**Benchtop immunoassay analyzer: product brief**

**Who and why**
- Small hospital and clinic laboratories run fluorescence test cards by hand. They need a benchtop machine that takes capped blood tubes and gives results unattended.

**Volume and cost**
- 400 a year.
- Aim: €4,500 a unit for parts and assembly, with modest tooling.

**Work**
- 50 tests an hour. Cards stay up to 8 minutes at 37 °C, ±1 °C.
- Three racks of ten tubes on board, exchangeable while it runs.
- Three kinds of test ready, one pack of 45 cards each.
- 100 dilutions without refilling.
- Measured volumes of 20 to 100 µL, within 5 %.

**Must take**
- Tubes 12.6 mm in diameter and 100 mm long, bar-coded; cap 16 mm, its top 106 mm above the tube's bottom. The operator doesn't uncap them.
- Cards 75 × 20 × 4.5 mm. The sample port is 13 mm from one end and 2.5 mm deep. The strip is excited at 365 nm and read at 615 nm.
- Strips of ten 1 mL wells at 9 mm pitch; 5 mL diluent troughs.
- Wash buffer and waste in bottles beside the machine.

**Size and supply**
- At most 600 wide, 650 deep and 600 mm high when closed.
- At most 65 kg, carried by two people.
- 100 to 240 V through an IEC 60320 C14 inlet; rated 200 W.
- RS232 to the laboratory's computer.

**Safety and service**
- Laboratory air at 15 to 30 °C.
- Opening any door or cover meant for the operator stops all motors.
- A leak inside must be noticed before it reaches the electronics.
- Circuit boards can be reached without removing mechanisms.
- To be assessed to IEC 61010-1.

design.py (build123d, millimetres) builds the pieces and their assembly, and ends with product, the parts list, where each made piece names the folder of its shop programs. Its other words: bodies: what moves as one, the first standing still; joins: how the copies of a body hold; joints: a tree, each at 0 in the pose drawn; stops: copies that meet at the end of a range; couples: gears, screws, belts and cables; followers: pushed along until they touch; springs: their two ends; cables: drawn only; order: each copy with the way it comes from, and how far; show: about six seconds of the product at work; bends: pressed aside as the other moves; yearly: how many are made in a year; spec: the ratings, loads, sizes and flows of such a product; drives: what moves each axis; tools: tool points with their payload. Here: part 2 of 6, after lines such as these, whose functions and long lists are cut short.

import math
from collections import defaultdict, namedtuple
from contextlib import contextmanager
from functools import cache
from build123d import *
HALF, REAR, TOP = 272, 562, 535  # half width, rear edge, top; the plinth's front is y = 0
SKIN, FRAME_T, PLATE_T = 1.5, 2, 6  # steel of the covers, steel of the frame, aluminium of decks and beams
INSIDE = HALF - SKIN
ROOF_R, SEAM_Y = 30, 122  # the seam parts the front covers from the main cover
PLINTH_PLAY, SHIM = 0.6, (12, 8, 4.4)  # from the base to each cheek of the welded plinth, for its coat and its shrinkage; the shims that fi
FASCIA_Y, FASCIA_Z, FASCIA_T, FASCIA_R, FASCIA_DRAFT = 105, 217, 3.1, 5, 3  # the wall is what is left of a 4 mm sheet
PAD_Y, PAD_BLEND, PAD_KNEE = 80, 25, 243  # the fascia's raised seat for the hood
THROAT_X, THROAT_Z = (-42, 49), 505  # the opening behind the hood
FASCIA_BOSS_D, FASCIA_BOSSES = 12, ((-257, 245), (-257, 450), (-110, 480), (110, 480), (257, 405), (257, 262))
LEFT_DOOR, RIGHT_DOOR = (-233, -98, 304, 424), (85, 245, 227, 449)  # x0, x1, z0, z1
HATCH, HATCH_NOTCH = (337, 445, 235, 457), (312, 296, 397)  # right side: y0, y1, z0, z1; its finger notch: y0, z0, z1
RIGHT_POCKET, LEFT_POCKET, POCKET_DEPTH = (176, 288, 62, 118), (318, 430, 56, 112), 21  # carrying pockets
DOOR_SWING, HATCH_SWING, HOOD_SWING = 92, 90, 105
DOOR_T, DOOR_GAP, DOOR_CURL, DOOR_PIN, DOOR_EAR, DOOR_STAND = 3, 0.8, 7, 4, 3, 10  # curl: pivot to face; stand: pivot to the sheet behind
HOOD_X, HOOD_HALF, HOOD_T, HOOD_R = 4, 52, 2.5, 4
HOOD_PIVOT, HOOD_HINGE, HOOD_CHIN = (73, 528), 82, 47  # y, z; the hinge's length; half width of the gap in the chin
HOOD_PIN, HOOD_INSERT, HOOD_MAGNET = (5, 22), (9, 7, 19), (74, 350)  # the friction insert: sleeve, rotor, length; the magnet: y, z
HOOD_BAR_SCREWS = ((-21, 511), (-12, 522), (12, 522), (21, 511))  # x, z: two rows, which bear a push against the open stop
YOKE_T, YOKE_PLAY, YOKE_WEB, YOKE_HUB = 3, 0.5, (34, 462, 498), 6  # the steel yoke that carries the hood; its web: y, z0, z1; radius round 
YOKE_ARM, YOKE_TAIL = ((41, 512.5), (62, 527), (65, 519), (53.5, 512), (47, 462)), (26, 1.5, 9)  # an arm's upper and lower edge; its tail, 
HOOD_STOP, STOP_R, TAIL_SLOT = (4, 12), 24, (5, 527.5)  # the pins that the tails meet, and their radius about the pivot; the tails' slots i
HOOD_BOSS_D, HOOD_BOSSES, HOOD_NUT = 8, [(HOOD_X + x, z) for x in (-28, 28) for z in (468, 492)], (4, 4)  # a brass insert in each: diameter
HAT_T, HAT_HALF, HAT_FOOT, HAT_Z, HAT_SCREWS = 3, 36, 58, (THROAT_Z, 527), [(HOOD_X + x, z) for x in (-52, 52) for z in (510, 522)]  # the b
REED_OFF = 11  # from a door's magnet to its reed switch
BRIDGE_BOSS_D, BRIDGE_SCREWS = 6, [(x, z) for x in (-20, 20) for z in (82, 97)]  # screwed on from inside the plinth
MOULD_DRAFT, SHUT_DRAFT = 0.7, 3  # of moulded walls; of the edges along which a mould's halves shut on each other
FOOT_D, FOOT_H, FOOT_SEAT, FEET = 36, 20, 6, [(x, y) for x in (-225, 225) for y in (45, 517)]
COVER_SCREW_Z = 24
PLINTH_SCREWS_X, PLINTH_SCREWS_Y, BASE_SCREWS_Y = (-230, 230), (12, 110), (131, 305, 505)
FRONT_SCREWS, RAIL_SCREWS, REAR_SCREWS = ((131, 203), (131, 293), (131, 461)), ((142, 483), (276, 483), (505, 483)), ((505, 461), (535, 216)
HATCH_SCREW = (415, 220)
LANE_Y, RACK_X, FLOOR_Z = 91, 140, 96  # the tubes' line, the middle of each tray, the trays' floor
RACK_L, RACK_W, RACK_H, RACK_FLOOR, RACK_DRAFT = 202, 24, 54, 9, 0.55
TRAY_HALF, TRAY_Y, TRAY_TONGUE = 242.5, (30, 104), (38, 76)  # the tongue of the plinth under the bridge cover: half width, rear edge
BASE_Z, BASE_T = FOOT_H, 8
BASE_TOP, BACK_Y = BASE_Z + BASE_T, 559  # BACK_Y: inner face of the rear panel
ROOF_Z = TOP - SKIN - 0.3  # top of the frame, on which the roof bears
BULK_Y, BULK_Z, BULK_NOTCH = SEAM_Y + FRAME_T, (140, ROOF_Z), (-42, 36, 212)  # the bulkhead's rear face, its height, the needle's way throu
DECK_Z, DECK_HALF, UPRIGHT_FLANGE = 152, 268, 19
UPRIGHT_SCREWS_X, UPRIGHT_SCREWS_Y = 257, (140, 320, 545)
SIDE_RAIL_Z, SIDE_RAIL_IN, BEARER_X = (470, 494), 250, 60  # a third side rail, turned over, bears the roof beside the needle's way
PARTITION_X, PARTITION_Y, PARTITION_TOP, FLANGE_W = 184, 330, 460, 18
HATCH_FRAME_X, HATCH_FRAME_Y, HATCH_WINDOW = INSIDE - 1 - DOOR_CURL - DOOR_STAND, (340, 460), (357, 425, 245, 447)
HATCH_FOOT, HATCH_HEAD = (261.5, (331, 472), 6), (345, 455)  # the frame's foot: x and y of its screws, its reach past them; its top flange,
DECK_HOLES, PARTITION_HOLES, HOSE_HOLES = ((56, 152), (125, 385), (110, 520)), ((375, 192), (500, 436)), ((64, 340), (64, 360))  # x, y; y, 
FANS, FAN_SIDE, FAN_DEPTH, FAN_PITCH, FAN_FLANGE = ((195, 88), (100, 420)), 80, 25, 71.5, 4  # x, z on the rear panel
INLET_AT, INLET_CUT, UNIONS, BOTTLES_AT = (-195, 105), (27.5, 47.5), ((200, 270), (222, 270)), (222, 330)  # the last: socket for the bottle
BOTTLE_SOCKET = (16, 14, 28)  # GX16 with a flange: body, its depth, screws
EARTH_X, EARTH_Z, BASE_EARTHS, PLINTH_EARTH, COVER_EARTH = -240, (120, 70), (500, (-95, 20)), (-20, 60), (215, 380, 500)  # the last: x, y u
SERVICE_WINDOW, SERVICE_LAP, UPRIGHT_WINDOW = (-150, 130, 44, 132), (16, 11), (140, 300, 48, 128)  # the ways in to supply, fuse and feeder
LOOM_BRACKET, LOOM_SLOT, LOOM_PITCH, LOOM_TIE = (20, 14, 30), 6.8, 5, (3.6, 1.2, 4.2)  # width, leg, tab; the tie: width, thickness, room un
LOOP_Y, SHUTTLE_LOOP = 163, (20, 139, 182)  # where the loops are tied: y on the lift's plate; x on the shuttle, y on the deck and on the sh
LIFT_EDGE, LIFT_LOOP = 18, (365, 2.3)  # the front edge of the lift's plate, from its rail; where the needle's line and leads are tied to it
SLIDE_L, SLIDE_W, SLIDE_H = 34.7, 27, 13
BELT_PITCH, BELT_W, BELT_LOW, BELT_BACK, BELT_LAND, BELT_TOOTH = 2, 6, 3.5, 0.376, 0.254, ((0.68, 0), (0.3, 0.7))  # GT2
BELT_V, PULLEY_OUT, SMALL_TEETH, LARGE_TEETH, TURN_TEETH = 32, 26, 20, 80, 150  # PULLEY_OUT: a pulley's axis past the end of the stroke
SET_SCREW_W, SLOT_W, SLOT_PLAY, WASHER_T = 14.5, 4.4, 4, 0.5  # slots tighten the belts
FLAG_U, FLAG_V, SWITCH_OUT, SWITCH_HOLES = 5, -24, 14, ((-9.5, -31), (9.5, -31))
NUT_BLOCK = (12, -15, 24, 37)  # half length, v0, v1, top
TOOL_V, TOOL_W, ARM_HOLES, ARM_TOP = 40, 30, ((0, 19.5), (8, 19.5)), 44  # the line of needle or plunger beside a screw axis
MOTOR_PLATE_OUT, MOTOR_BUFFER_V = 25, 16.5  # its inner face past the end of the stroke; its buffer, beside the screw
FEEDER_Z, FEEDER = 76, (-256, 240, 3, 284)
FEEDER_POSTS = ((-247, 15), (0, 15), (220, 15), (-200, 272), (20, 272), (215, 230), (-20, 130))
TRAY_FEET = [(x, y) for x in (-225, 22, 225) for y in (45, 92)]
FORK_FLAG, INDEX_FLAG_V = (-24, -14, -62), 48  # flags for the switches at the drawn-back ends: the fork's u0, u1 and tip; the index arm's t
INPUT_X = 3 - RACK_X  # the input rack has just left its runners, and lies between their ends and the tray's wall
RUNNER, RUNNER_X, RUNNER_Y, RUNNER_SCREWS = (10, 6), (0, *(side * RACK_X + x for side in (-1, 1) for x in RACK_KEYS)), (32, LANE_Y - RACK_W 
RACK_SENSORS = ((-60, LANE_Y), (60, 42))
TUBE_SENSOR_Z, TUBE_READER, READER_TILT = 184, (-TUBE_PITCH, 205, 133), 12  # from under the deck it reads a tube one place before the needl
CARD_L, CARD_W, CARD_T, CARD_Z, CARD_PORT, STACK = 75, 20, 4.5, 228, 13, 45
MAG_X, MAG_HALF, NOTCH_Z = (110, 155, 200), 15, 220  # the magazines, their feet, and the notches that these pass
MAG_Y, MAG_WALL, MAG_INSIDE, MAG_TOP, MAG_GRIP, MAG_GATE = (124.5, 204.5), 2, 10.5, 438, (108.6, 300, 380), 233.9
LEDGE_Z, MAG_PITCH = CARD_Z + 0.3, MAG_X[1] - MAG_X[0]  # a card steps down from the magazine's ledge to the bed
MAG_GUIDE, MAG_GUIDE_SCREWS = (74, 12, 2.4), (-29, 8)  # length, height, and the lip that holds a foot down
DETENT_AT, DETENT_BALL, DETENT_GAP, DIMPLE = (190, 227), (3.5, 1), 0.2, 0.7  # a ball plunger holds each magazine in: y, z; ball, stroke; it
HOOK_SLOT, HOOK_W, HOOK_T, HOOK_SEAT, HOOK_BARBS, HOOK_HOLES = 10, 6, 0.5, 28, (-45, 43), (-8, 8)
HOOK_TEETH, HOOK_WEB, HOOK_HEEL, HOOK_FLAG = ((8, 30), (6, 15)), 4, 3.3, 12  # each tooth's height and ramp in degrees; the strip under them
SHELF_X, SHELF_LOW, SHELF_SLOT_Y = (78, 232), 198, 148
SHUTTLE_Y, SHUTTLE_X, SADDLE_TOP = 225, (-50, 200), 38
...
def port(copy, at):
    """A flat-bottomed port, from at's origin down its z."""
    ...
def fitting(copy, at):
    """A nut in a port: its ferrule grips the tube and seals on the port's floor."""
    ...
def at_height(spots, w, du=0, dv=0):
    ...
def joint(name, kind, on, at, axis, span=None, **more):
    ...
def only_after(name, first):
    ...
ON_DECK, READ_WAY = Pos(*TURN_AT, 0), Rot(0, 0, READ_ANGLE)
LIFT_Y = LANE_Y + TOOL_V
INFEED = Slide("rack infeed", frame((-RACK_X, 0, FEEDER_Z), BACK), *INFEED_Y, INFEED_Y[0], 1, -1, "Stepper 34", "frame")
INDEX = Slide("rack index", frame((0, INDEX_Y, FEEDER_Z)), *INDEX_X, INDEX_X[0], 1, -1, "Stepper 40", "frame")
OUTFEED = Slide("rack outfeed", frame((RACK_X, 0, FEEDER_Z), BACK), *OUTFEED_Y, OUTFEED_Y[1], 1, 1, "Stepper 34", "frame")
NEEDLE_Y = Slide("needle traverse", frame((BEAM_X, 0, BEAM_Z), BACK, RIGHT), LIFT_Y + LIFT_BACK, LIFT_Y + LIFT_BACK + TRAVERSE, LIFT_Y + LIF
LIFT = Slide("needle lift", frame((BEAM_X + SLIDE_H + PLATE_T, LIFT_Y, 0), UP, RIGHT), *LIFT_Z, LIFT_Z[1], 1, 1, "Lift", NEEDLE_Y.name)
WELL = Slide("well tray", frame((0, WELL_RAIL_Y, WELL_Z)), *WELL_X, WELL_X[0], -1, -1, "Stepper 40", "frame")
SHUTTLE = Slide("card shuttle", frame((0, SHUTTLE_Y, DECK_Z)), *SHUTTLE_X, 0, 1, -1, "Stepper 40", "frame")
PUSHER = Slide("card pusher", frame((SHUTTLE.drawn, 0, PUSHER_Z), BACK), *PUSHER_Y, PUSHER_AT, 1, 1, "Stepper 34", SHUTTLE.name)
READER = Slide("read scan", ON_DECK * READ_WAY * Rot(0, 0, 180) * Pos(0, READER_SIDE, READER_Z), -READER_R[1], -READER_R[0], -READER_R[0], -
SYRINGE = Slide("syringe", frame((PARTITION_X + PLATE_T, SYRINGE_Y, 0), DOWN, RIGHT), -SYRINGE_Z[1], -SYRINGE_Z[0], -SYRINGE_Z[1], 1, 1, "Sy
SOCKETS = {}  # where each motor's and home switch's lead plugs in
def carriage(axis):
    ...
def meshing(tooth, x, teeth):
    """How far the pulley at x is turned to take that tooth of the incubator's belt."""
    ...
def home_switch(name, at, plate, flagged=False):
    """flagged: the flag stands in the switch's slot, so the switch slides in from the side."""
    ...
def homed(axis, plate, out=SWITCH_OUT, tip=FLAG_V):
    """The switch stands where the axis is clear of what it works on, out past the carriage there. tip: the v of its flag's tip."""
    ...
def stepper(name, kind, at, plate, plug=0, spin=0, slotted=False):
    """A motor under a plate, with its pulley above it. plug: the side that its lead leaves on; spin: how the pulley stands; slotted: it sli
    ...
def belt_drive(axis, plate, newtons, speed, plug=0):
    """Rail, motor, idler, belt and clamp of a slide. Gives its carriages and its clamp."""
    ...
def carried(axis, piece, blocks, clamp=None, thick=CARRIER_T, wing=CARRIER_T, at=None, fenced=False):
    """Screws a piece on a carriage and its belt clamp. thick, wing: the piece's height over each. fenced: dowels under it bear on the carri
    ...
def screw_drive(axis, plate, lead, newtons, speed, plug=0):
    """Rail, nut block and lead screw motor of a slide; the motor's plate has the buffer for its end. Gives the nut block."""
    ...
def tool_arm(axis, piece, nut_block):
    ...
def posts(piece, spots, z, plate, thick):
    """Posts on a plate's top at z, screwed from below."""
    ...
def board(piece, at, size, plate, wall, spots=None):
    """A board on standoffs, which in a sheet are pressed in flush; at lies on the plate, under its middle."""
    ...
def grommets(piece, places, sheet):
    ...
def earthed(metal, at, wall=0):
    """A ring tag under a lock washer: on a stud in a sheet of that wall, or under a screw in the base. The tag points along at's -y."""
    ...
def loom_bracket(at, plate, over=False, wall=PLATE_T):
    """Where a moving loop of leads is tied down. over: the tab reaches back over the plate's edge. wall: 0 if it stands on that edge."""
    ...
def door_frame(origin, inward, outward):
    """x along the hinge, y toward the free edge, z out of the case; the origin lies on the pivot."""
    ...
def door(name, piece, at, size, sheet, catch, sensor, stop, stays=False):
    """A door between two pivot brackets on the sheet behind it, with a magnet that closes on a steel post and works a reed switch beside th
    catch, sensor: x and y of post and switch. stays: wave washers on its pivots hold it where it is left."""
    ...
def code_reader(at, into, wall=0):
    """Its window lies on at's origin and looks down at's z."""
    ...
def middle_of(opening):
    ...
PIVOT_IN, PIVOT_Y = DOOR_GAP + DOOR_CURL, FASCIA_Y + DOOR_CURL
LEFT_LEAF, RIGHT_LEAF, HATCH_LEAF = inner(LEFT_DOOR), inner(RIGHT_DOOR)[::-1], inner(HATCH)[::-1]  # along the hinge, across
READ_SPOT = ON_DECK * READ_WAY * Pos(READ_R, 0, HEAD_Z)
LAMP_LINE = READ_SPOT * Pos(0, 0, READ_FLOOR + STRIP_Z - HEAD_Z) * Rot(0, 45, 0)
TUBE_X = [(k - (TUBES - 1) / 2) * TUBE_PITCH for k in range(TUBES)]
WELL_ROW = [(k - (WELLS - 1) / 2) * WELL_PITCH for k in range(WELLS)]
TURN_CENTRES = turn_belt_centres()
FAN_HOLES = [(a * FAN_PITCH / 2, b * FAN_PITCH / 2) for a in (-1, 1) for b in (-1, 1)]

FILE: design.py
TUB_SPOTS = [tuple(point(ON_DECK, *polar(TUB_LUG_R, a), 0))[:2] for a in TUB_LUGS]
READER_SPOTS = [tuple(point(READER.at, u, v, 0))[:2] for u, v in READER_POSTS]
UPRIGHT_SPOTS = {side: [(side * UPRIGHT_SCREWS_X, y) for y in UPRIGHT_SCREWS_Y] for side in (-1, 1)}
DECK_LOW = DECK_Z - PLATE_T
TUBE_EYE = Pos(*TUBE_READER) * Rot(-90 - READER_TILT, 0, 0)
MOUTH = polar(MOUTH_R, LOAD_ANGLE - READ_ANGLE)  # on the incubator's lid
GUIDE_X = [MAG_X[0] + (k - 0.5) * MAG_PITCH for k in range(len(MAG_X) + 1)]
GUIDE_LIP = MAG_PITCH / 2 - MAG_INSIDE - MAG_WALL - 0.4  # half width of a magazine guide
BORE_CLIP_Z = BEARING_Z[0] - BEARING_FLOAT - BORE_CLIP[1]
BAR_HALF = HOOD_HINGE / 2 - YOKE_T - YOKE_PLAY
STOP_ANGLE = -HOOD_SWING - math.degrees(math.asin((YOKE_TAIL[2] + HOOD_STOP[0] / 2) / STOP_R))  # the open hood's tails lie on the pins, 21 from the pivot
STOP_AT = [a + b for a, b in zip(HOOD_PIVOT, polar(STOP_R, STOP_ANGLE))]
ON_BEAM = frame((BEAM_X + SKIN, LOOP_Y + TRAVERSE / 2, BEAM_Z + BEAM_V[1] + 2 * SKIN), LEFT)  # the loom brackets
ON_LIFT = frame((BEAM_X + SLIDE_H, LOOP_Y, LIFT.hi + MOTOR_PLATE_OUT + 5), LEFT)
ON_EDGE = frame((BEAM_X + SLIDE_H + PLATE_T / 2 + LOOM_BRACKET[1] - 5, LIFT_Y - LIFT_EDGE, LIFT_LOOP[0]), FRONT, RIGHT)
BY_SHUTTLE = frame((sum(SHUTTLE_X) / 2 + SHUTTLE_LOOP[0], SHUTTLE_LOOP[1], DECK_Z), UP, BACK)
ON_SHUTTLE = frame((SHUTTLE.drawn + SHUTTLE_LOOP[0], SHUTTLE_LOOP[2], PUSHER_Z - PLATE_T), DOWN, FRONT)

# ================================================================ assembly, from the base up
base = put("Base plate", Pos(0, 0, BASE_Z), None)
put_all("Foot", [Pos(x, y, BASE_Z) for x, y in FEET], DOWN, 20)
fasten("Pan screw M6x12", WORLD, at_height(FEET, BASE_Z - FOOT_SEAT), DOWN, base, grip=FOOT_SEAT, wall=BASE_T)
supply = put("Power supply", Pos(*SUPPLY_AT, BASE_TOP) * Rot(0, 0, 180))
fasten("Cap screw M4x12", Pos(*SUPPLY_AT, 0), at_height(SUPPLY_HOLES, BASE_Z), DOWN, supply, [base], BASE_T)
computer = put("Computer", Pos(*PC_AT, BASE_TOP))
fasten("Cap screw M4x10", Pos(*PC_AT, 0), [(x, side * (PC[1] / 2 + 6), BASE_TOP + 3) for x in (-40, 25) for side in (-1, 1)], UP, base, [computer], 3, BASE_T)
fuse = put("Fuse holder", Pos(*FUSE_AT, BASE_TOP))
fasten("Cap screw M3x8", Pos(*FUSE_AT, BASE_TOP), [(x, 0, 3) for x in (-17, 17)], UP, base, [fuse], 3, BASE_T)
base_earths = [earthed(base, frame((EARTH_X, BASE_EARTHS[0], BASE_TOP), LEFT)), earthed(base, frame((*BASE_EARTHS[1], BASE_TOP), BACK))]
id_screws = [(side * (ID_BOARD[0] / 2 - BOARD_EDGE), -8) for side in (-1, 1)]
id_board = board("ID card board", Pos(*ID_BOARD_AT, BASE_TOP), ID_BOARD, base, BASE_T, id_screws)
JOINS.append([put("ID card socket", Pos(ID_BOARD_AT[0], SKIN + 0.5, BASE_TOP + BOARD_LIFT + BOARD_T)), id_board, "solder"])
feeder_posts = posts("Feeder post", FEEDER_POSTS, BASE_TOP, base, BASE_T)

with module("rack feeder", UP, 80):
    feeder = put("Feeder plate", Pos(0, 0, FEEDER_Z), None)
    for spot in id_screws:  # with the plinth off, a screwdriver reaches the ID card board's screws
        hole(feeder, Pos(*ID_BOARD_AT, FEEDER_Z) * Pos(*spot), "clear", 8, PLATE_T, True)
    for axis, piece, newtons, speed, plug, flag in ((INFEED, "Rack fork", 20, 30, 90, (-FORK_FLAG[0] - 3, FORK_FLAG[2])), (OUTFEED, "Rack fork", 20, 30, 180, ()), (INDEX, "Index arm", 25, 50, 90, (SWITCH_OUT, INDEX_FLAG_V))):
        carried(axis, piece, *belt_drive(axis, feeder, newtons, speed, plug))
        homed(axis, feeder, *flag)
    with module("rack tray", UP, 40):
        rack_tray = put("Rack tray", Pos(0, 0, FLOOR_Z), None)
        tray_feet = put_all("Tray standoff", [Pos(x, y, FLOOR_Z) * Rot(180, 0, 0) for x, y in TRAY_FEET], DOWN, 10)
        runners = put_all("Rack runner", [Pos(x, 0, FLOOR_Z) for x in RUNNER_X], UP, 30)
        for y in RUNNER_SCREWS:
            fasten("Button screw M3x6", WORLD, [(x, y, FLOOR_Z - SKIN) for x in RUNNER_X], DOWN, runners, [rack_tray], SKIN, RUNNER[1])
    JOINS.extend([foot, rack_tray, "press"] for foot in tray_feet)
    for x, y in TRAY_FEET:
        hole(rack_tray, Pos(x, y, FLOOR_Z), "drill", 4.2, SKIN, True)
    fasten("Cap screw M3x12", WORLD, at_height(TRAY_FEET, FEEDER_Z - PLATE_T), DOWN, tray_feet, [feeder], PLATE_T)
    rack_sensors = fasten("Rack sensor", WORLD, at_height(RACK_SENSORS, FEEDER_Z - PLATE_T), DOWN, feeder, wall=PLATE_T)
fasten("Cap screw M4x12", WORLD, at_height(FEEDER_POSTS, FEEDER_Z), UP, feeder_posts, [feeder], PLATE_T)

uprights = {}
for side, piece, pocket in ((-1, "Left upright", LEFT_POCKET), (1, "Right upright", RIGHT_POCKET)):
    with module(piece.lower(), (side, 0, 0), 40):
        uprights[side] = put(piece, WORLD, None)
        seat = frame((side * (DECK_HALF - FRAME_T), *middle_of(pocket)), BACK, (-side, 0, 0))
        handle = put("Carrying pocket", seat, (-side, 0, 0), 30)
        fasten("Button screw M4x8", seat, [(a * (pocket[1] - pocket[0] + 18) / 2, b * 16, 4) for a in (-1, 1) for b in (-1, 1)], UP, uprights[side], [handle], 4, FRAME_T)
    fasten("Cap screw M4x12", WORLD, at_height(UPRIGHT_SPOTS[side], BASE_Z), DOWN, uprights[side], [base], BASE_T, FRAME_T)

with module("deck", UP, 80):
    deck = put("Deck", Pos(0, 0, DECK_Z), None)
    grommets("Deck grommet", [Pos(x, y, DECK_Z) for x, y in DECK_HOLES], deck)
    loom_bracket(BY_SHUTTLE, deck)
    with module("tube reader", DOWN, 20):
        reader_bracket = put("Reader bracket", WORLD, None)
        tube_reader = code_reader(TUBE_EYE, reader_bracket, SKIN)
    fasten("Button screw M3x6", WORLD, [(TUBE_READER[0] + u, TUBE_READER[1] + 12, DECK_LOW - SKIN) for u in CODE_SCREWS], DOWN, deck, [reader_bracket], SKIN, PLATE_T)
    saddle = carried(SHUTTLE, "Shuttle saddle", *belt_drive(SHUTTLE, deck, 25, 150, 270), thick=SADDLE_TOP - SLIDE_H)
    homed(SHUTTLE, deck)
    with module("spindle unit", DOWN, 80):  # no push passes through the balls: each bearing goes on by its inner ring, against the spindle's far end
        housing = put("Bearing housing", ON_DECK, None)
        bearing = lambda z, travel: step([copy_of("Bearing outer ring", ON_DECK * Pos(0, 0, z)), copy_of("Bearing inner ring", ON_DECK * Pos(0, 0, z), "incubator")], DOWN, travel)
        with module("spindle", UP, 50):  # it is pressed in by the outer ring, with a tube over the spindle
            spindle = put("Spindle", ON_DECK, None, body="incubator")
            upper_outer, upper_inner = bearing(BEARING_Z[1], 50)
        _, lower_inner = bearing(BEARING_Z[0], 20)
        JOINS.extend([[upper_inner, spindle, "press"], [upper_outer, housing, "press"], [lower_inner, spindle, "press"]])
        JOINS.append([put("Circlip", ON_DECK * Pos(0, 0, BEARING_Z[0] - CLIP_T), DOWN, 10, "incubator"), spindle, "snap"])
        JOINS.append([put("Bore circlip", ON_DECK * Pos(0, 0, BORE_CLIP_Z), DOWN, 10), housing, "snap"])
    fasten("Cap screw M4x12", ON_DECK, [(*polar(HOUSING_BOLTS, a), DECK_LOW - PLATE_T) for a in (45, 135, 225, 315)], DOWN, deck, [housing], PLATE_T, PLATE_T)
    turn_at = ON_DECK * Pos(0, 0, DECK_Z)
    large_spin, small_spin = meshing(TURN_TEETH - 1, 0, LARGE_TEETH), meshing(int(TURN_CENTRES / BELT_PITCH) + 2, TURN_CENTRES, SMALL_TEETH)
    wheel_at = turn_at * Rot(0, 0, large_spin)
    wheel = put("Incubator pulley", wheel_at, UP, 80, "incubator")
    grub = facing(wheel_at, (0, SPINDLE_D / 2 + 5, SET_SCREW_W), BACK)
    put("Thread lock set screw M3x5", grub, heading(grub, UP), 8, "incubator")
    hole(wheel, grub * Pos(0, 0, 1), "tap", 3, 6.5, True, COARSE[3])
    flag = put("Incubator flag", wheel_at * Pos(0, 0, 11), UP, 10, "incubator")
    fasten("Button screw M3x6", wheel_at, [(-18, v, 11 + FRAME_T) for v in (-5, 5)], UP, wheel, [flag], FRAME_T)
    turn_motor, turn_shaft, turn_pulley = stepper("incubator", "Stepper 40", turn_at * Pos(TURN_CENTRES, 0, 0), deck, 0, small_spin, True)
    turn_belt = put("Incubator belt", turn_at, None, in_place="wound")
    home_switch("incubator", turn_at * Rot(0, 0, 270) * Pos(0, -12, 0), deck, True)
    joint("incubator", "hinge", "frame", turn_at.position, UP)
    COUPLES.append({"follows": "incubator rotor", "drive": "incubator", "ratio": LARGE_TEETH / SMALL_TEETH, "between": [turn_pulley, wheel], "belt": turn_belt})
    DRIVES.append({"joint": "incubator", "by": [turn_motor, turn_shaft], "rated": 0.6, "peak": 0.66, "speed": 36})
    tub_posts = posts("Incubator post", TUB_SPOTS, DECK_Z, deck, PLATE_T)
    reader_posts = posts("Reader post", READER_SPOTS, DECK_Z, deck, PLATE_T)
    well_posts = posts("Well post", WELL_POSTS, DECK_Z, deck, PLATE_T)
for side in (-1, 1):
    fasten("Cap screw M4x10", WORLD, at_height(UPRIGHT_SPOTS[side], DECK_Z), UP, uprights[side], [deck], PLATE_T, FRAME_T)

with module("card pusher", UP, 50):
    pusher_plate = put("Pusher plate", PUSHER.at, None, body=SHUTTLE.name)
    hook_carrier = carried(PUSHER, "Hook carrier", *belt_drive(PUSHER, pusher_plate, 20, 100, 0))
    homed(PUSHER, pusher_plate, HOOK_FLAG)  # the flag's edge marks the place at which a card is carried, and is found from either side
    only_after(PUSHER.name, {SHUTTLE.name: SHUTTLE.lo - SHUTTLE.drawn})  # its whole stroke is free before the incubator, and under each magazine too
    loom_bracket(ON_SHUTTLE, pusher_plate)
    hook = put("Card hook", carriage(PUSHER) * Pos(0, 0, HOOK_SEAT), UP, 10, PUSHER.name)
    fasten("Button screw M3x6", carriage(PUSHER), [(u, 0, HOOK_SEAT + HOOK_T) for u in HOOK_HOLES], UP, hook_carrier, [hook], HOOK_T)
fasten("Button screw M3x12", PUSHER.at, [(SHUTTLE_Y + u, v, 0) for u in (-4, 4) for v in (-13.5, 13.5)], UP, saddle, [pusher_plate], PLATE_T)
with module("card bed", UP, 50):
    bed = put("Card bed", PUSHER.at, None, body=SHUTTLE.name)
    brake_at = lambda v: facing(PUSHER.at, (BRAKE_Y, v, CARD_Z + CARD_T / 2 - PUSHER_Z), BACK)
    JOINS.append([put("Brass insert M4", brake_at(BED_HALF + 0.4), LEFT, 6, SHUTTLE.name), bed, "press"])  # melted in with a hot tip, not pressed cold
    hole(bed, brake_at(BED_HALF), "drill", BRAKE_INSERT[0], BED_HALF - CARD_W / 2, True)
    bed_card = put("Test card", Pos(SHUTTLE.drawn + BED_PLAY, BED_CARD_Y, CARD_Z), BACK, 110, "dosed card")
    put("Card brake", brake_at(CARD_W / 2 - BED_PLAY + BRAKE_BALL[1] + STUDS["Card brake"].length), LEFT, 12, SHUTTLE.name)  # set against a card
fasten("Cap screw M3x10", PUSHER.at, at_height(BED_LEGS, 5), UP, pusher_plate, grip=5, wall=PLATE_T, travel=40)

chute = put("Card chute", WORLD, UP, 80)
fasten("Button screw M4x6", WORLD, [(CHUTE_X[0] - 6, y, DECK_Z + SKIN) for y in (CHUTE_Y[0] + 8, CHUTE_Y[0] + 26)], UP, deck, [chute], SKIN, PLATE_T)
hub = put("Disc hub", ON_DECK, UP, 30, "incubator")  # its height is gauged from the card bed before its screws are tightened
for a in (0, 90):
    grub = facing(ON_DECK * Rot(0, 0, a), (SPINDLE_D / 2 + 5, 0, HUB_GRUB_Z), RIGHT)
    put("Thread lock set screw M3x5", grub, heading(grub, UP), 8, "incubator")
    hole(hub, grub * Pos(0, 0, (HUB_D - SPINDLE_D) / 2 - 5), "tap", 3, (HUB_D - SPINDLE_D) / 2 + 0.5, True, COARSE[3])
with module("incubator tub", UP, 40):
    tub = put("Incubator tub", ON_DECK * READ_WAY, None)
    JOINS.append([put("Tub insulation", ON_DECK * Pos(0, 0, TUB_Z[0] - TUB_FOAM[2]), DOWN, 10), tub, "glue"])
    head = put("Optical head", READ_SPOT)
    fasten("Cap screw M3x30", READ_SPOT, [(0, side * HEAD_SCREWS, TUB_Z[0] - HEAD_Z) for side in (-1, 1)], DOWN, head, [tub], HEAD_Z - TUB_Z[0])
    HEAD_TOP = HEAD_PROFILE[-1][1]
    lens, spacer = ("Lens", LENS_RIM), ("Lens spacer", SPACER_L)
    detector = (lens, spacer, ("Emission filter", FILTER_T), lens, spacer, spacer, spacer, ("Pinhole", PINHOLE[1]), spacer)  # the two lenses image the strip on the pinhole
    rise = LENS_SEAT = HEAD_TOP - RING_ROOM - sum(thick for _, thick in detector)
    for piece, thick in detector:
        put(piece, READ_SPOT * Pos(0, 0, rise), UP, 45)
        rise += thick
    put("O-ring", READ_SPOT * Pos(0, 0, rise + RING_ROOM / 2), UP, 10)
    optics_board = put("Optics board", READ_SPOT * Pos(OPTICS_BOARD_AT, 0, HEAD_TOP), UP, 10)
    fasten("Pan screw M3x6", READ_SPOT, at_height(OPTICS_SCREWS, HEAD_TOP + BOARD_T), UP, head, [optics_board], BOARD_T)
    rise = LAMP_REACH[0]
    for piece, thick in (lens, spacer, ("Excitation filter", FILTER_T), lens, spacer, spacer, ("UV lamp", 0)):
        lamp = put(piece, LAMP_LINE * Pos(0, 0, rise), heading(LAMP_LINE, UP), 40)
        rise += thick
    grub = facing(LAMP_LINE, (0, -OPTIC_D / 2 - 5, rise + 4.5), FRONT)
    put("Thread lock set screw M3x5", grub, heading(grub, UP), 14)
    hole(head, grub * Pos(0, 0, HEAD_HALF - OPTIC_D / 2 - 5), "tap", 3, HEAD_HALF - OPTIC_D / 2 + 0.5, True, COARSE[3])
disc = put("Incubator disc", ON_DECK * Pos(0, 0, DISC_Z[0]) * Rot(0, 0, LOAD_ANGLE), UP, 30, "incubator")
fasten("Button screw M3x8", ON_DECK, [(*polar(HUB_BOLTS, a), DISC_Z[0] + 3) for a in (0, 120, 240)], UP, hub, [disc], 3, DISC_Z[0] - HUB_Z[1], DISC_FLOOR - DISC_Z[0] - 3)  # sunk under the reader's toe
in_slot = lambda k: ON_DECK * Rot(0, 0, LOAD_ANGLE + k * 360 / PLACES_ON_DISC + 90) * Pos(0, -CARD_R - CARD_L, DISC_FLOOR)
put("Test card", in_slot(-1), UP, 15, "read card")
JOINS.extend([card, disc, "rests"] for card in put_all("Test card", [in_slot(k) for k in (2, 3, 4)], UP, 15, "incubator"))
with module("incubator lid", UP, 30):
    lid_at = ON_DECK * READ_WAY * Pos(0, 0, TUB_Z[2] + LID_T)
    lid = put("Incubator lid", lid_at, None)
    heater = put("Foil heater", lid_at, UP, 10)
    JOINS.extend([[heater, lid, "glue"], [put("Lid insulation", lid_at * Pos(0, 0, HEATER_T), UP, 10), heater, "glue"]])
    cutout = put("Thermal cut-out", lid_at * Pos(0, CUTOUT_R, 0) * Rot(0, 0, 90), UP, 15)
    fasten("Button screw M3x4", lid_at, [(u, CUTOUT_R, 1) for u in (-12, 12)], UP, lid, grip=1, wall=LID_T)
    probe = fasten("Thermistor probe", lid_at, [(-PROBE_R, 0, 0)], UP, lid, wall=LID_T)[0]
    thermometer = fasten("Disc thermometer", lid_at, [(*DISC_EYE, 0)], UP, lid, wall=LID_T)[0]  # the heater is controlled by the disc that the cards lie in; the probe limits the lid to 45 C
    card_sensor = fasten("Card sensor", lid_at, [(*MOUTH, 0)], UP, lid, wall=LID_T)[0]
fasten("Cap screw M4x30", WORLD, at_height(TUB_SPOTS, TUB_Z[2] + LID_T), UP, tub_posts, [lid, tub], TUB_Z[2] + LID_T - TUB_Z[0])
with module("reader drive", UP, 50):
    reader_plate = put("Reader plate", READER.at, None)
    carried(READER, "Reader finger", *belt_drive(READER, reader_plate, 20, 50, 180))
    homed(READER, reader_plate, READER_FLAG[1] - 3)
fasten("Cap screw M4x12", READER.at, at_height(READER_POSTS, 0), UP, reader_posts, [reader_plate], PLATE_T)

with module("well tray", UP, 50):
    well_plate = put("Well rail plate", WELL.at, None)
    well_tray = carried(WELL, "Well tray", *belt_drive(WELL, well_plate, 25, 100, 0), thick=WELL_TRAY[2], wing=WELL_TRAY[2])
    homed(WELL, well_plate, WELL_FLAG)
    only_after(WELL.name, {NEEDLE_Y.name: WELL_CLEAR})
    spacers = fasten("Reader standoff", Pos(*CARD_READER, WELL_Z), [(u, 0, 0) for u in CODE_SCREWS], UP, well_plate, wall=PLATE_T)
    card_reader = code_reader(Pos(*CARD_READER, WELL_Z + READER_LIFT), spacers)
fasten("Cap screw M4x12", WORLD, at_height(WELL_POSTS, WELL_Z), UP, well_posts, [well_plate], PLATE_T)
tray_at = carriage(WELL) * Pos(0, 0, SLIDE_H + WELL_TRAY[2] + BASKET_T)
with module("well carrier", UP, 40):  # it is filled on the bench, and lifted in and out through the left door
    basket = put("Well carrier", tray_at, None, body=WELL.name)
    for piece, places in (("Well strip", [Pos(u, WELL_V, 0) for u in WELL_ROW]), ("Diluent trough", [Pos(u, TROUGH_V, 0) for u in TROUGHS])):
        JOINS.extend([copy, basket, "rests"] for copy in [put(piece, tray_at * at, UP, 30, WELL.name) for at in places])
JOINS.append([basket, well_tray, "rests"])

x0, x1, y0, y1, high = DRIP_TRAY
drip_tray = put("Drip tray", Pos(0, 0, DECK_Z))
fasten("Cap screw M3x16", WORLD, [(x, y0 + DRIP_WALL[1] / 2, DECK_Z + high) for x in (x0 + 6, x1 - 6)], UP, deck, [drip_tray], high, PLATE_T)
leak_sensor = fasten("Liquid sensor", WORLD, [((x0 + x1) / 2, y0, DECK_Z + DRIP_SENSOR)], FRONT, drip_tray, wall=DRIP_WALL[1])[0]
with module("fluidics", UP, 60):
    partition = put("Partition", WORLD, None)
    grommets("Partition grommet", [frame((PARTITION_X, y, z), BACK, RIGHT) for y, z in PARTITION_HOLES], partition)
    with module("syringe pump", RIGHT, 30):
        syringe_plate = put("Syringe plate", SYRINGE.at, None)
        stop_at = SYRINGE.at * Pos(SYRINGE.lo - NUT_BLOCK[0] - SYRINGE_STOP_AT[0] - SYRINGE_STOP[0] / 2, SYRINGE_STOP_AT[1], 0)
        hole(syringe_plate, stop_at, "ream", SYRINGE_STOP[0], PLATE_T, True)
        JOINS.append([put("Syringe stop", stop_at * Pos(0, 0, -PLATE_T), RIGHT, 10), syringe_plate, "press"])
        plunger_arm = tool_arm(SYRINGE, "Plunger arm", screw_drive(SYRINGE, syringe_plate, SYRINGE_LEAD, 50, 15, 180))
        syringe_line = lambda z, way: facing(SYRINGE.at, (-z, TOOL_V, TOOL_W), way)
        arm_top = SYRINGE_Z[1] + NUT_BLOCK[0]
        fence(syringe_plate, SYRINGE.at, (4 - PUMP_HEAD_Z[1], -4 - PUMP_HEAD_Z[0]), PUMP_HEAD_V[0], -1, PLATE_T)
        with module("syringe and head", UP, 40):
            pump_head = put("Pump head", SYRINGE.at, None)
            put("Syringe seal", syringe_line(PUMP_HEAD_Z[0] + PORT_FLOOR - RING_SQUEEZED / 2, LEFT), DOWN, 12)
            _, plunger = step([copy_of("Syringe barrel", syringe_line(PUMP_HEAD_Z[0], LEFT)), copy_of("Syringe plunger", syringe_line(arm_top, LEFT), SYRINGE.name)], DOWN, 12)
        side_port = facing(SYRINGE.at, (-PUMP_HEAD_Z[0] - 16, PUMP_HEAD_V[1], TOOL_W), BACK)
        port(pump_head, syringe_line(PUMP_HEAD_Z[0], RIGHT))
        for z, way in zip(PUMP_HEAD_Z, (RIGHT, LEFT)):
            hole(pump_head, syringe_line(z, way), "drill", PASSAGE, (PUMP_HEAD_Z[1] - PUMP_HEAD_Z[0]) / 2 + 1)
        hole(pump_head, side_port, "drill", PASSAGE, PUMP_HEAD_V[1] - TOOL_V)
        fasten("Cap screw M3x30", SYRINGE.at, [(-PUMP_HEAD_Z[0] - 6, PUMP_HEAD_V[1] - 5, 25), (-PUMP_HEAD_Z[1] + 6, PUMP_HEAD_V[0] + 5, 25)], UP, syringe_plate, [pump_head], 25, PLATE_T, PUMP_HEAD_TOP - 25)
        under_arm = syringe_line(arm_top - 2 * NUT_BLOCK[0], RIGHT)
        hole(plunger_arm, under_arm, "drill", PLUNGER_HOLE, 2 * NUT_BLOCK[0], True)
        put("Washer M3", under_arm, DOWN, 10, SYRINGE.name)
        fasten("Cap screw M3x30", under_arm, [(0, 0, WASHER_T)], UP, plunger, grip=2 * NUT_BLOCK[0] + WASHER_T, tapped=7)
        head_fittings = [fitting(pump_head, at) for at in (syringe_line(PUMP_HEAD_Z[1], LEFT), side_port)]
    fasten("Cap screw M4x10", SYRINGE.at, [(-SYRINGE_PLATE[2] + 10, -25, 0), (-345, -30, 0), (-292, 52, 0)], UP, partition, [syringe_plate], PLATE_T, FRAME_T)
    valves, pumps = [], []
    for pieces, spots, ears, names in ((("Changeover valve", "Shut-off valve", "Changeover valve"), VALVES, 14, valves), (("Wash pump", "Pump"), PUMPS, 21, pumps)):
        for piece, (y, z) in zip(pieces, spots):
            seat = frame((PARTITION_X, y, z), BACK, RIGHT)
            names.append(put(piece, seat, RIGHT, 20))
            fasten("Button screw M3x8", seat, [(-ears, -8, 3), (ears, 8, 3)], UP, partition, names[-1:], 3, FRAME_T)
    valve_fitting = fitting(valves[1], COPIES[valves[1]][1] * Pos(0, VALVE_PORTS[2], VALVE_TOP))
fasten("Cap screw M4x8", WORLD, [(PARTITION_X - 12, y, DECK_Z + FRAME_T) for y in (355, 440, 530)], UP, deck, [partition], FRAME_T, PLATE_T)
drivers = [board("Driver board", frame((PARTITION_X - FRAME_T, *spot), FRONT, LEFT), DRIVER_BOARD, partition, FRAME_T) for spot in DRIVER_AT]
control = board("Control board", frame((PARTITION_X - FRAME_T, *CONTROL_AT), DOWN, LEFT), CONTROL_BOARD, partition, FRAME_T)

with module("bulkhead", FRONT, 60):
    bulkhead = put("Bulkhead", WORLD, None)
    grommets("Hose grommet", [frame((x, SEAM_Y, z), RIGHT, FRONT) for x, z in HOSE_HOLES], bulkhead)
    shelf = put("Magazine shelf", WORLD, BACK, 20)
    fasten("Button screw M3x6", WORLD, [(x, SEAM_Y, SHELF_LOW + 7) for x in (SHELF_X[0] + 8, MAG_X[1], SHELF_X[1] - 8)], FRONT, shelf, [bulkhead], FRAME_T, FRAME_T)
    for k, x in enumerate(GUIDE_X):
        at = frame((x, sum(MAG_Y) / 2, NOTCH_Z), BACK)
        magazine_guide = put("Magazine guide", at, UP, 20)
        fasten("Cap screw M3x16", at, [(u, 0, MAG_GUIDE[1]) for u in MAG_GUIDE_SCREWS], UP, shelf, [magazine_guide], MAG_GUIDE[1], FRAME_T)
        if not k:
            continue
        name, detent, at = f"magazine {k}", f"detent {k}", Pos(MAG_X[k - 1], 0, 0)
        with module(name, FRONT, 110):
            left = put("Magazine left", at, None, body=name)
            right = put("Magazine right", at, RIGHT, 20, name)
            stack = put("Card stack", at * Pos(0, sum(MAG_Y) / 2 - CARD_L / 2, LEDGE_Z), UP, 220, name)
        nose = facing(at, (MAG_INSIDE + MAG_WALL + DETENT_GAP, *DETENT_AT), LEFT)  # the plunger is set against the magazine on its left
        hole(magazine_guide, facing(WORLD, (x - GUIDE_LIP, *DETENT_AT), LEFT), "tap", 6, 2 * GUIDE_LIP, True, COARSE[6])
        _, ball = step([copy_of("Detent body", nose), copy_of("Detent ball", nose * Pos(0, 0, DETENT_GAP + DIMPLE - DETENT_BALL[0] / 2), detent)], RIGHT, 22)
        JOINS.extend([[left, right, "glue"], [stack, left, "rests"], [stack, right, "rests"]])
        joint(detent, "slide", "frame", nose.position, LEFT, (-DETENT_GAP - DIMPLE, DETENT_BALL[1] - DETENT_GAP - DIMPLE))
        joint(name, "slide", "frame", (MAG_X[k - 1], MAG_Y[0], NOTCH_Z), FRONT, (0, 100), comes_out=True, holds_by=[ball, right], after={"right door": 90})
        FOLLOWERS.append({"joint": detent, "between": [ball, right], "toward": 1})
        STOPS.append({"joint": name, "at": 0, "between": [left, bulkhead]})
    with module("wash station", FRONT, 30):
        stripper = put("Tube stripper", WORLD, None)
        wash_at = Pos(0, WASH_Y, STRIPPER_Z[1])
        wash_well = put("Wash well", wash_at, UP, 10)
        cap_guide, grip = put("Cap guide", WORLD, DOWN, 30), 6
        fasten("Cap screw M3x12", wash_at, [(WASH_X[0] + 4, 0, -grip), (WASH_X[1] - 5, 0, -grip)], DOWN, wash_well, [cap_guide, stripper], grip, sink=STRIPPER_Z[1] - grip - CAP_GUIDE_Z, travel=30)
        shroud, foot = put("Needle shroud", WORLD, UP, 60), Pos(0, LANE_Y, STRIPPER_Z[1])
        fasten("Button screw M3x8", WORLD, at_height(SHROUD_SCREWS, STRIPPER_Z[1] - FRAME_T), DOWN, shroud, [stripper], FRAME_T, travel=30)
        hole(shroud, foot * Pos(0, 0, WASH_H), "drill", SHROUD_BORE, WASH_H - STEADY[1])
        hole(shroud, foot * Rot(180, 0, 0), "drill", *STEADY, True)
        with module("cap clamp", FRONT, 60):
            clamp_lever = put("Clamp lever", WORLD, None, body="cap clamp")
            cap_spring = put("Cap spring", WORLD, BACK, 60, "cap clamp")
            fasten("Thread lock button screw M3x5", WORLD, [(0, LEVER_WEB[0] + SKIN + LEAF_T, z) for z in LEAF_SCREWS], BACK, clamp_lever, [cap_spring], LEAF_T, SKIN)
        on_pivot = lambda x, way: facing(WORLD, (x, *LEVER_PIVOT), way)
        for side in (-1, 1):
            hole(clamp_lever, on_pivot(side * LEVER_HALF, (side, 0, 0)), "ream", LEVER_PIN[0], SKIN, True)
        hole(shroud, on_pivot(SHROUD_HALF, RIGHT), "drill", LEVER_PIN[0] + 0.1, 2 * SHROUD_HALF, True)
        JOINS.append([put("Lever pin", on_pivot(-LEVER_PIN[1] / 2, RIGHT), RIGHT, 28, "cap clamp"), clamp_lever, "press"])
        joint("cap clamp", "hinge", "frame", (0, *LEVER_PIVOT), LEFT, (0, LEVER_SWING))
        STOPS.append({"joint": "cap clamp", "at": LEVER_SWING, "between": [clamp_lever, stripper]})
        hole(wash_well, wash_at * Pos(0, 0, WASH_H), "drill", *WASH_CUP)
        drain_barb, cup_sensor = (fasten(piece, wash_at, [(WASH_X[1], 0, z)], RIGHT, wash_well, wall=WASH_X[1] - WASH_CUP[0] / 2 + 1)[0] for piece, z in zip(("Hose barb", "Liquid sensor"), WASH_PORTS))
    fasten("Button screw M3x6", WORLD, [(x, BULK_Y, STRIPPER_Z[0] + 7) for x in (-10, 10)], BACK, stripper, [bulkhead], FRAME_T, FRAME_T)
    tube_sensor = fasten("Tube sensor", WORLD, [(0, BULK_Y, TUBE_SENSOR_Z)], BACK, bulkhead, wall=FRAME_T)[0]
    SOCKETS["hood"] = fasten("Hood sensor", WORLD, [(THROAT_X[1] - 5, BULK_Y, HOOD_MAGNET[1])], BACK, bulkhead, wall=FRAME_T)[0]
    u, v = LEFT_LEAF[0] / 2 - 6, LEFT_LEAF[1] - DOOR_CURL - 6  # its catch stands in the corner, beside the well carrier's way
    door("left door", "Left door", door_frame((middle_of(LEFT_DOOR)[0], PIVOT_Y, LEFT_DOOR[3] - PIVOT_IN), DOWN, FRONT), LEFT_LEAF, bulkhead, (u, v), (u, v - REED_OFF), "Fascia-1", True)
    v = RIGHT_LEAF[1] - DOOR_CURL - 4
    door("right door", "Right door", door_frame((RIGHT_DOOR[1] - PIVOT_IN, PIVOT_Y, middle_of(RIGHT_DOOR)[1]), LEFT, FRONT), RIGHT_LEAF, bulkhead, (0, v), (REED_OFF, v), "Fascia-1")
fasten("Cap screw M3x10", WORLD, [(x, SEAM_Y, DECK_Z - PLATE_T / 2) for x in (-230, -110, 0, 110, 230)], FRONT, deck, [bulkhead], FRAME_T)

with module("rear panel", BACK, 90):
    rear = put("Rear panel", WORLD, None)
    behind = lambda x, z: frame((x, BACK_Y + FRAME_T, z), LEFT, BACK)
    fans = []
    for x, z in FANS:
        fans.append(put("Fan", frame((x, BACK_Y, z), RIGHT, FRONT), FRONT, 20))
        fasten("Tapping screw 4.8x13", behind(x, z), at_height(FAN_HOLES, 0), UP, fans[-1], [rear], FRAME_T)
    inlet = put("Mains inlet", behind(*INLET_AT), BACK, 45)
    fasten("Button screw M3x8", behind(*INLET_AT), [(u, 0, 3) for u in (-20, 20)], UP, rear, [inlet], 3, FRAME_T)
    bottles = put("Bottle socket", behind(*BOTTLES_AT), BACK, 20)
    hole(rear, behind(*BOTTLES_AT), "clear", BOTTLE_SOCKET[0] + 0.5, FRAME_T, True)
    fasten("Button screw M3x8", behind(*BOTTLES_AT), [(side * BOTTLE_SOCKET[2] / 2, 0, 3) for side in (-1, 1)], UP, rear, [bottles], 3, FRAME_T)
    rear_earths = [earthed(rear, frame((x, BACK_Y, z), way, FRONT), FRAME_T) for x, z, way in (*((EARTH_X, z, RIGHT) for z in EARTH_Z), (*COVER_EARTH[::2], LEFT))]
    unions = put_all("Panel union", [frame((x, BACK_Y, z), RIGHT, FRONT) for x, z in UNIONS], FRONT, 20)
    put_all("Nut M5", [behind(*spot) for spot in UNIONS], BACK, 15)
    for spot in UNIONS:
        hole(rear, behind(*spot), "clear", CLEARANCE[5], FRAME_T, True)
OUTSIDE_Y = BACK_Y + FRAME_T
fasten("Pan screw M4x10", WORLD, [(x, OUTSIDE_Y, COVER_SCREW_Z) for x in (-200, 0, 200)], BACK, base, [rear], FRAME_T)
fasten("Cap screw M3x10", WORLD, [(x, OUTSIDE_Y, DECK_Z - PLATE_T / 2) for x in (-230, -80, 80, 230)], BACK, deck, [rear], FRAME_T)
fasten("Pan screw M4x6", WORLD, [(PARTITION_X - 12, OUTSIDE_Y, z) for z in (200, 440)], BACK, partition, [rear], FRAME_T, FRAME_T)
service_lid, (x0, x1, z0, z1) = put("Service lid", WORLD, BACK, 20), SERVICE_WINDOW
fasten("Pan screw M4x6", WORLD, [(x, OUTSIDE_Y + SKIN, z) for x in (x0 - SERVICE_LAP[0] / 2, x1 + SERVICE_LAP[0] / 2) for z in (z0 + 8, z1 - 8)], BACK, rear, [service_lid], SKIN, FRAME_T)

with module("needle unit", UP, 280):
    beam = put("Needle beam", NEEDLE_Y.at, None)
    lift_plate = carried(NEEDLE_Y, "Lift plate", *belt_drive(NEEDLE_Y, beam, 26, 250, 0), thick=PLATE_T, wing=PLATE_T, at=LIFT.at)
    homed(NEEDLE_Y, beam, SECOND_CARRIAGE + SWITCH_OUT)
    loom_bracket(ON_BEAM, beam, True)
    loom_bracket(ON_LIFT, lift_plate)
    loom_bracket(ON_EDGE, lift_plate, wall=0)
    fence(lift_plate, LIFT.at, (GUIDE_Z[0] + 4, GUIDE_Z[1] - 2), TOOL_V - GUIDE_HALF, -1, PLATE_T)
    needle_guide = put("Needle guide", LIFT.at, RIGHT, 15, NEEDLE_Y.name)
    fasten("Cap screw M3x12", LIFT.at, [(sum(GUIDE_Z) / 2, TOOL_V + v, -PLATE_T) for v in (-4.5, 4.5)], DOWN, needle_guide, [lift_plate], PLATE_T)
    holder = tool_arm(LIFT, "Needle holder", screw_drive(LIFT, lift_plate, LIFT_LEAD, 60, 100, 90))  # going down, the holder stops on the guide; the motor's socket faces right, clear of the hinge bracket
    needle_board = board("Needle board", LIFT.at * Pos(*NEEDLE_BOARD_AT, -PLATE_T) * Rot(180, 0, 0), NEEDLE_BOARD, lift_plate, PLATE_T)
    seat_z = LIFT.drawn + COLLAR_SEAT
    on_needle = lambda z: Pos(0, LANE_Y, z)
    with module("needle", UP, 220):
        needle = put("Needle", on_needle(NEEDLE_Z[0]), None, body="needle give")
        needle_point = put("Needle point", on_needle(NEEDLE_Z[0]), DOWN, 5, "needle give")
        needle_hub = put("Needle hub", on_needle(seat_z), UP, 40, "needle give")
        hole(needle_point, on_needle(NEEDLE_Z[0]) * Pos(NEEDLE_PORT[1], 0, 0) * Rot(0, -NEEDLE_PORT[2], 0), "drill", NEEDLE_PORT[0], NEEDLE_POINT, True)
        JOINS.extend([[needle_point, needle, "weld"], [needle_hub, needle, "solder"]])  # butt welded by laser; silver brazed with a torch
    FOLLOWERS.append({"joint": "cap clamp", "between": [clamp_lever, needle_guide], "toward": 1})
    hole(needle_guide, on_needle(GUIDE_Z[1]), "drill", NEEDLE_D + 0.2, GUIDE_Z[1] - GUIDE_Z[0], True)
    hole(needle_guide, on_needle(GUIDE_Z[0]) * Rot(180, 0, 0), "drill", *GUIDE_CHAMBER)
    collar_barbs = fasten("Collar barb", LIFT.at, [(z, TOOL_V, GUIDE_TOP) for z in GUIDE_PORTS], UP, needle_guide)
    for z in GUIDE_PORTS:
        hole(needle_guide, LIFT.at * Pos(z, TOOL_V, GUIDE_TOP), "drill", PASSAGE, GUIDE_TOP - TOOL_W)
    holder_top = LIFT.drawn + HOLDER_U[1]
    hole(holder, on_needle(holder_top), "sink", HUB_COLLAR[0] + HUB_FLOAT, HOLDER_U[1] - COLLAR_SEAT)
    hole(holder, on_needle(holder_top), "drill", STEM_D + HUB_FLOAT, HOLDER_U[1] - HOLDER_U[0], True)
    spring = put("Crash spring", on_needle(seat_z + HUB_COLLAR[1]), UP, 30, LIFT.name)
    cap = put("Holder cap", carriage(LIFT), UP, 20, LIFT.name)
    fasten("Button screw M3x8", carriage(LIFT), [(HOLDER_U[1] + SKIN, TOOL_V + v, TOOL_W) for v in (-10, 10)], RIGHT, holder, [cap], SKIN)
    needle_fitting = fitting(needle_hub, on_needle(seat_z + HUB_HEAD[1]))
    crash_sensor = fasten("Crash sensor", carriage(LIFT), [(COLLAR_SEAT + 0.5, HOLDER_V, TOOL_W)], BACK, holder, tapped=9)[0]  # the collar covers its middle at rest, and leaves its face in a crash
    joint("needle give", "slide", LIFT.name, (0, LANE_Y, seat_z), UP, (0, CRASH))
    STOPS.extend([{"joint": "needle give", "at": 0, "between": [needle_hub, holder]}, {"joint": "needle give", "at": CRASH, "between": [needle_hub, cap]}])
for y, way, sheet in ((SEAM_Y, FRONT, bulkhead), (OUTSIDE_Y, BACK, rear)):
    fasten("Cap screw M3x10", WORLD, [(BEAM_X - PLATE_T / 2, y, BEAM_Z + v) for v in (-32, 7, 46)], way, beam, [sheet], FRAME_T)

with module("side hatch", RIGHT, 50):
    hatch_frame = put("Hatch frame", WORLD, None)
    v = HATCH_LEAF[1] - DOOR_CURL - 12
    door("side hatch leaf", "Side hatch", door_frame((HATCH_FRAME_X + DOOR_STAND, HATCH[1] - PIVOT_IN, middle_of(HATCH)[1]), FRONT, RIGHT), HATCH_LEAF, hatch_frame, (0, v), (REED_OFF, v), "Main cover-1")
    cover_standoff = fasten("Cover standoff", WORLD, [(HATCH_FRAME_X, *HATCH_SCREW)], RIGHT, hatch_frame, wall=FRAME_T)[0]
spots = [(HATCH_FOOT[0], y) for y in HATCH_FOOT[1]]
put_all("Lock washer", [Pos(x, y, DECK_Z + FRAME_T) for x, y in spots], UP, 400)
fasten("Cap screw M4x8", WORLD, at_height(spots, DECK_Z + FRAME_T + LOCK_WASHER[2]), UP, deck, [hatch_frame], FRAME_T + LOCK_WASHER[2], PLATE_T, travel=400)
side_rails = {side: put("Side rail", Pos(0, (BULK_Y + BACK_Y) / 2, 0) * Rot(0, 0, 90 - 90 * side), UP, 80) for side in (-1, 1)}
bearer = put("Side rail", Pos(BEARER_X + INSIDE, (BULK_Y + BACK_Y) / 2, ROOF_Z + SIDE_RAIL_Z[0]) * Rot(0, 180, 0), UP, 40)
for rail in (*side_rails.values(), bearer):
    for y, way, sheet in ((SEAM_Y, FRONT, bulkhead), (OUTSIDE_Y, BACK, rear)):
        x, _, z = point(COPIES[rail][1], UPRIGHT_SCREWS_X, 0, SIDE_RAIL_Z[1] - 10)
        fasten("Pan screw M4x6", WORLD, [(x, y, z)], way, rail, [sheet], FRAME_T, FRAME_T)
fasten("Pan screw M4x6", WORLD, [(HATCH_FRAME_X + 8, y, SIDE_RAIL_Z[0] + FRAME_T) for y in (HATCH_HEAD[0] + 10, HATCH_HEAD[1] - 10)], UP, hatch_frame, [side_rails[1]], FRAME_T, FRAME_T)

with module("plinth", FRONT, 150):
    plinth = put("Plinth", WORLD, None)
    cheeks = {side: put("Plinth cheek", Pos(side * (HALF - SKIN / 2), 0, 0), (side, 0, 0), 10) for side in (-1, 1)}
    rack_wall = put("Rack wall", WORLD, UP, 10)
    JOINS.extend([[rack_wall, plinth, "weld"], *([cheek, other, "weld"] for cheek in cheeks.values() for other in (plinth, rack_wall))])  # TIG, dressed flush
    plinth_earth = earthed(plinth, frame((PLINTH_EARTH[0], SKIN, PLINTH_EARTH[1]), UP, BACK), SKIN)
    bridge = put("Bridge cover", WORLD, FRONT, 110)
    fasten("Tapping screw 2.9x9.5", WORLD, [(x, SKIN, z) for x, z in BRIDGE_SCREWS], BACK, bridge, [plinth], SKIN)
fasten("Pan screw M4x10", WORLD, [(x, 0, COVER_SCREW_Z) for x in PLINTH_SCREWS_X], FRONT, base, [plinth], SKIN)
for side in (-1, 1):
    put_all("Slotted shim", [Pos(side * (INSIDE - PLINTH_PLAY / 2), y, COVER_SCREW_Z) for y in PLINTH_SCREWS_Y], DOWN, 12)
    fasten("Pan screw M4x10", WORLD, [(side * HALF, y, COVER_SCREW_Z) for y in PLINTH_SCREWS_Y], (side, 0, 0), base, [cheeks[side]], SKIN + PLINTH_PLAY)

with module("fascia", FRONT, 130):
    fascia = put("Fascia", WORLD, None)
    bosses = put_all("Fascia boss", [frame((x, SEAM_Y, z), RIGHT, FRONT) for x, z in FASCIA_BOSSES], BACK, 20)
    JOINS.extend([part, fascia, "glue"] for part in bosses)  # solvent cement
    with module("hood", FRONT, 40):
        hinge_bar = put("Hood hinge bar", WORLD, None)
        bar_end = lambda side, spot: facing(WORLD, (HOOD_X + side * BAR_HALF, *spot), (side, 0, 0))
        rotors = {}
        for side in (-1, 1):
            at, stop_at = bar_end(side, HOOD_PIVOT), bar_end(side, STOP_AT)
            sleeve, rotors[side] = step([copy_of(piece, at * Pos(0, 0, -HOOD_INSERT[2]), body) for piece, body in (("Friction sleeve", "frame"), ("Friction rotor", "hood"))], (side, 0, 0), 22)
            stop_pin = put("Stop pin", stop_at * Pos(0, 0, YOKE_PLAY + YOKE_T - HOOD_STOP[1]), (side, 0, 0), 15)
            hole(hinge_bar, at, "drill", HOOD_INSERT[0] - 0.1, HOOD_INSERT[2])
            hole(hinge_bar, stop_at, "ream", HOOD_STOP[0], HOOD_STOP[1] - 2)
            JOINS.extend([[sleeve, hinge_bar, "press"], [stop_pin, hinge_bar, "press"]])  # the sleeve is knurled
        yoke = put("Hood yoke", WORLD, None, body="hood", path=[[0, -12, 0], [0, 0, 90]])
        for side, rotor in rotors.items():
            outside = bar_end(side, HOOD_PIVOT) * Pos(0, 0, YOKE_PLAY + YOKE_T)
            pin = put("Hood pin", outside * Pos(0, 0, -HOOD_PIN[1]), (side, 0, 0), 25, "hood")
            hole(yoke, outside, "drill", HOOD_PIN[0] - 0.1, YOKE_T, True)
            JOINS.extend([[pin, yoke, "press"], [pin, rotor, "press"]])  # the pin is knurled
        with module("hood shell", FRONT, 80):
            hood = put("Hood", WORLD, None, body="hood")
            cheek_x = HOOD_X + HOOD_HALF - HOOD_T - (PAD_Y - HOOD_MAGNET[0] + 3) * math.tan(math.radians(MOULD_DRAFT))
            JOINS.append([put("Door magnet", facing(WORLD, (cheek_x, *HOOD_MAGNET), LEFT), LEFT, 10, "hood"), hood, "glue"])
            nuts = put_all("Brass insert M3", [facing(WORLD, (x, YOKE_WEB[0], z), BACK) for x, z in HOOD_BOSSES], BACK, 50, "hood")
            JOINS.extend([nut, hood, "press"] for nut in nuts)  # melted in with a hot tip, not pressed cold
        fasten("Button screw M3x8", WORLD, [(x, YOKE_WEB[0] + YOKE_T, z) for x, z in HOOD_BOSSES], BACK, nuts, [yoke], YOKE_T, travel=60)  # in reach with the hood open
    hat = put("Hinge bracket", WORLD, BACK, 50)
    fasten("Pan screw M4x12", WORLD, [(HOOD_X + x, PAD_Y + FASCIA_T + HAT_T, z) for x, z in HOOD_BAR_SCREWS], BACK, hinge_bar, [hat, fascia], FASCIA_T + HAT_T, travel=60)
for k, entry in ((0, (-60, 0, 0)), (2, (0, 0, 80)), (4, (60, 0, 0))):
    fasten("Tapping screw 2.9x9.5", WORLD, [(x, BULK_Y, z) for x, z in FASCIA_BOSSES[k:k + 2]], BACK, bosses[k:k + 2], [bulkhead], FRAME_T, travel=30, entry=entry)
for k in (0, 1):
    fasten("Cap screw M3x8", WORLD, [(x, BULK_Y, z) for x, z in HAT_SCREWS[k::2]], BACK, hat, [bulkhead], FRAME_T, HAT_T, travel=30, entry=(0, 0, 80))
joint("hood", "hinge", "frame", (HOOD_X, *HOOD_PIVOT), LEFT, (0, HOOD_SWING), holds_by=[rotor, sleeve])  # the inserts' 0.6 N m hold its 0.3 at any angle; its magnet only works the reed switch
STOPS.extend([{"joint": "hood", "at": 0, "between": [hood, fascia]}, {"joint": "hood", "at": HOOD_SWING, "between": [yoke, stop_pin]}])

with module("main cover", UP, 540):
    cover = put("Main cover", WORLD, None)
    cover_earth = earthed(cover, frame((*COVER_EARTH[:2], TOP - SKIN), RIGHT, DOWN), SKIN)
for side in (-1, 1):
    for spots, into in ((FRONT_SCREWS, bulkhead), (RAIL_SCREWS, side_rails[side]), (REAR_SCREWS, rear)):
        fasten("Pan screw M4x6", WORLD, [(side * HALF, y, z) for y, z in spots], (side, 0, 0), into, [cover], SKIN, FRAME_T)
    fasten("Pan screw M4x10", WORLD, [(side * HALF, y, COVER_SCREW_Z) for y in BASE_SCREWS_Y], (side, 0, 0), base, [cover], SKIN)
fasten("Pan screw M4x6", WORLD, [(HALF, *HATCH_SCREW)], RIGHT, cover_standoff, [cover], SKIN)

for name, x, aside in (("output rack", RACK_X, []), ("input rack", INPUT_X, [[-RACK_X - INPUT_X, 0, 0]])):
    at = Pos(x, LANE_Y, FLOOR_Z)
    with module(name, path=[*aside, [0, -48, 0], [0, 0, 29], [0, -80, 0]]):
        rack = put("Rack", at, None, body=name)
        seats = [at * Pos(x, 0, RACK_FLOOR) for x in TUBE_X]
        JOINS.extend([sleeve, rack, "rests"] for sleeve in put_all("Tube sleeve", seats, UP, 50, name))
        for seat in seats:
            tube, _ = step([copy_of("Sample tube", seat, name), copy_of("Tube cap", seat, name)], UP, 80)
            JOINS.append([tube, rack, "rests"])
LANE_END = TRAY_HALF - RACK_L / 2
LANE_FREE = {"output rack": 30, NEEDLE_Y.name: WASH_Y - LANE_Y}  # with the needle over the wash well, the cap clamp is open
# Racks and cards stay where they are left by friction, the dosed card by its brake, and are pushed along by forks, arm, hook and finger;
joint("output rack", "slide", "frame", (RACK_X, LANE_Y, FLOOR_Z), FRONT, (0, LANE_Y - RACK_W / 2 - TRAY_Y[0]), loose=True)
joint("input rack", "slide", "frame", (INPUT_X, LANE_Y, FLOOR_Z), RIGHT, (-LANE_END - INPUT_X, LANE_END - INPUT_X), lifts_off=True, holds_by="load", after=LANE_FREE)
only_after(INDEX.name, LANE_FREE | {"input rack": LANE_END - INPUT_X})
STOPS.extend({"joint": "input rack", "at": end, "between": [rack, rack_tray]} for end in JOINTS[-1]["range"])
LOAD_TRAVEL = PUSHER_Y[1] + HOOK_BARBS[1] - BED_CARD_Y
READ_TRAVEL = READER_R[1] - READER_TOE[0] - CARD_R  # the card's middle ends 26 past the bed, and it tips down the chute
joint("dosed card", "slide", SHUTTLE.name, (SHUTTLE.drawn, BED_CARD_Y, CARD_Z), BACK, (0, LOAD_TRAVEL), comes_out=True, holds_by="load", after={SHUTTLE.name: SHUTTLE.lo - SHUTTLE.drawn, PUSHER.name: PUSHER.lo - PUSHER.drawn})
joint("read card", "slide", "incubator", in_slot(-1).position, heading(in_slot(-1), FRONT), (0, READ_TRAVEL), comes_out=True, holds_by="load", after={"incubator": -360 / PLACES_ON_DISC})


# ================================================================ modelling helpers
CUT, KEEP = Mode.SUBTRACT, Mode.INTERSECT
FOOTED = (Align.CENTER, Align.CENTER, Align.MIN)


def tan(degrees):
    return math.tan(math.radians(degrees))


def front_plane(y):
    """Sketch plane with x across and z up; extrusions run rearward with a negative amount."""
    return Plane.XZ.offset(-y)


@cache
def outline(*corners):
    """A face through corners (u, v) or (u, v, radius)."""
    with BuildSketch() as sketch:
        Polygon(*[c[:2] for c in counter_clockwise(corners)], align=None)
        for c in corners:
            if len(c) == 3 and c[2] > 0:
                fillet(sketch.vertices().sort_by_distance((c[0], c[1], 0))[0], c[2])
    return sketch.sketch


def counter_clockwise(corners):
    area = sum(a[0] * b[1] - b[0] * a[1] for a, b in zip(corners, corners[1:] + corners[:1]))
    return corners if area > 0 else corners[::-1]


def window(u0, u1, v0, v1, r=0):
    return outline((u0, v0, r), (u1, v0, r), (u1, v1, r), (u0, v1, r))


def along_x(face, x0, x1, mode=Mode.ADD):
    """Extrudes a (y, z) outline."""
    extrude(Plane.YZ.offset(x0) * face, amount=x1 - x0, dir=(1, 0, 0), mode=mode)


def along_y(face, y0, y1, mode=Mode.ADD):
    """Extrudes an (x, z) outline."""
    extrude(front_plane(y0) * face, amount=y1 - y0, dir=(0, 1, 0), mode=mode)


def along_z(face, z0, z1, mode=Mode.ADD):
    """Extrudes an (x, y) outline."""
    extrude(Plane.XY.offset(z0) * face, amount=z1 - z0, dir=(0, 0, 1), mode=mode)
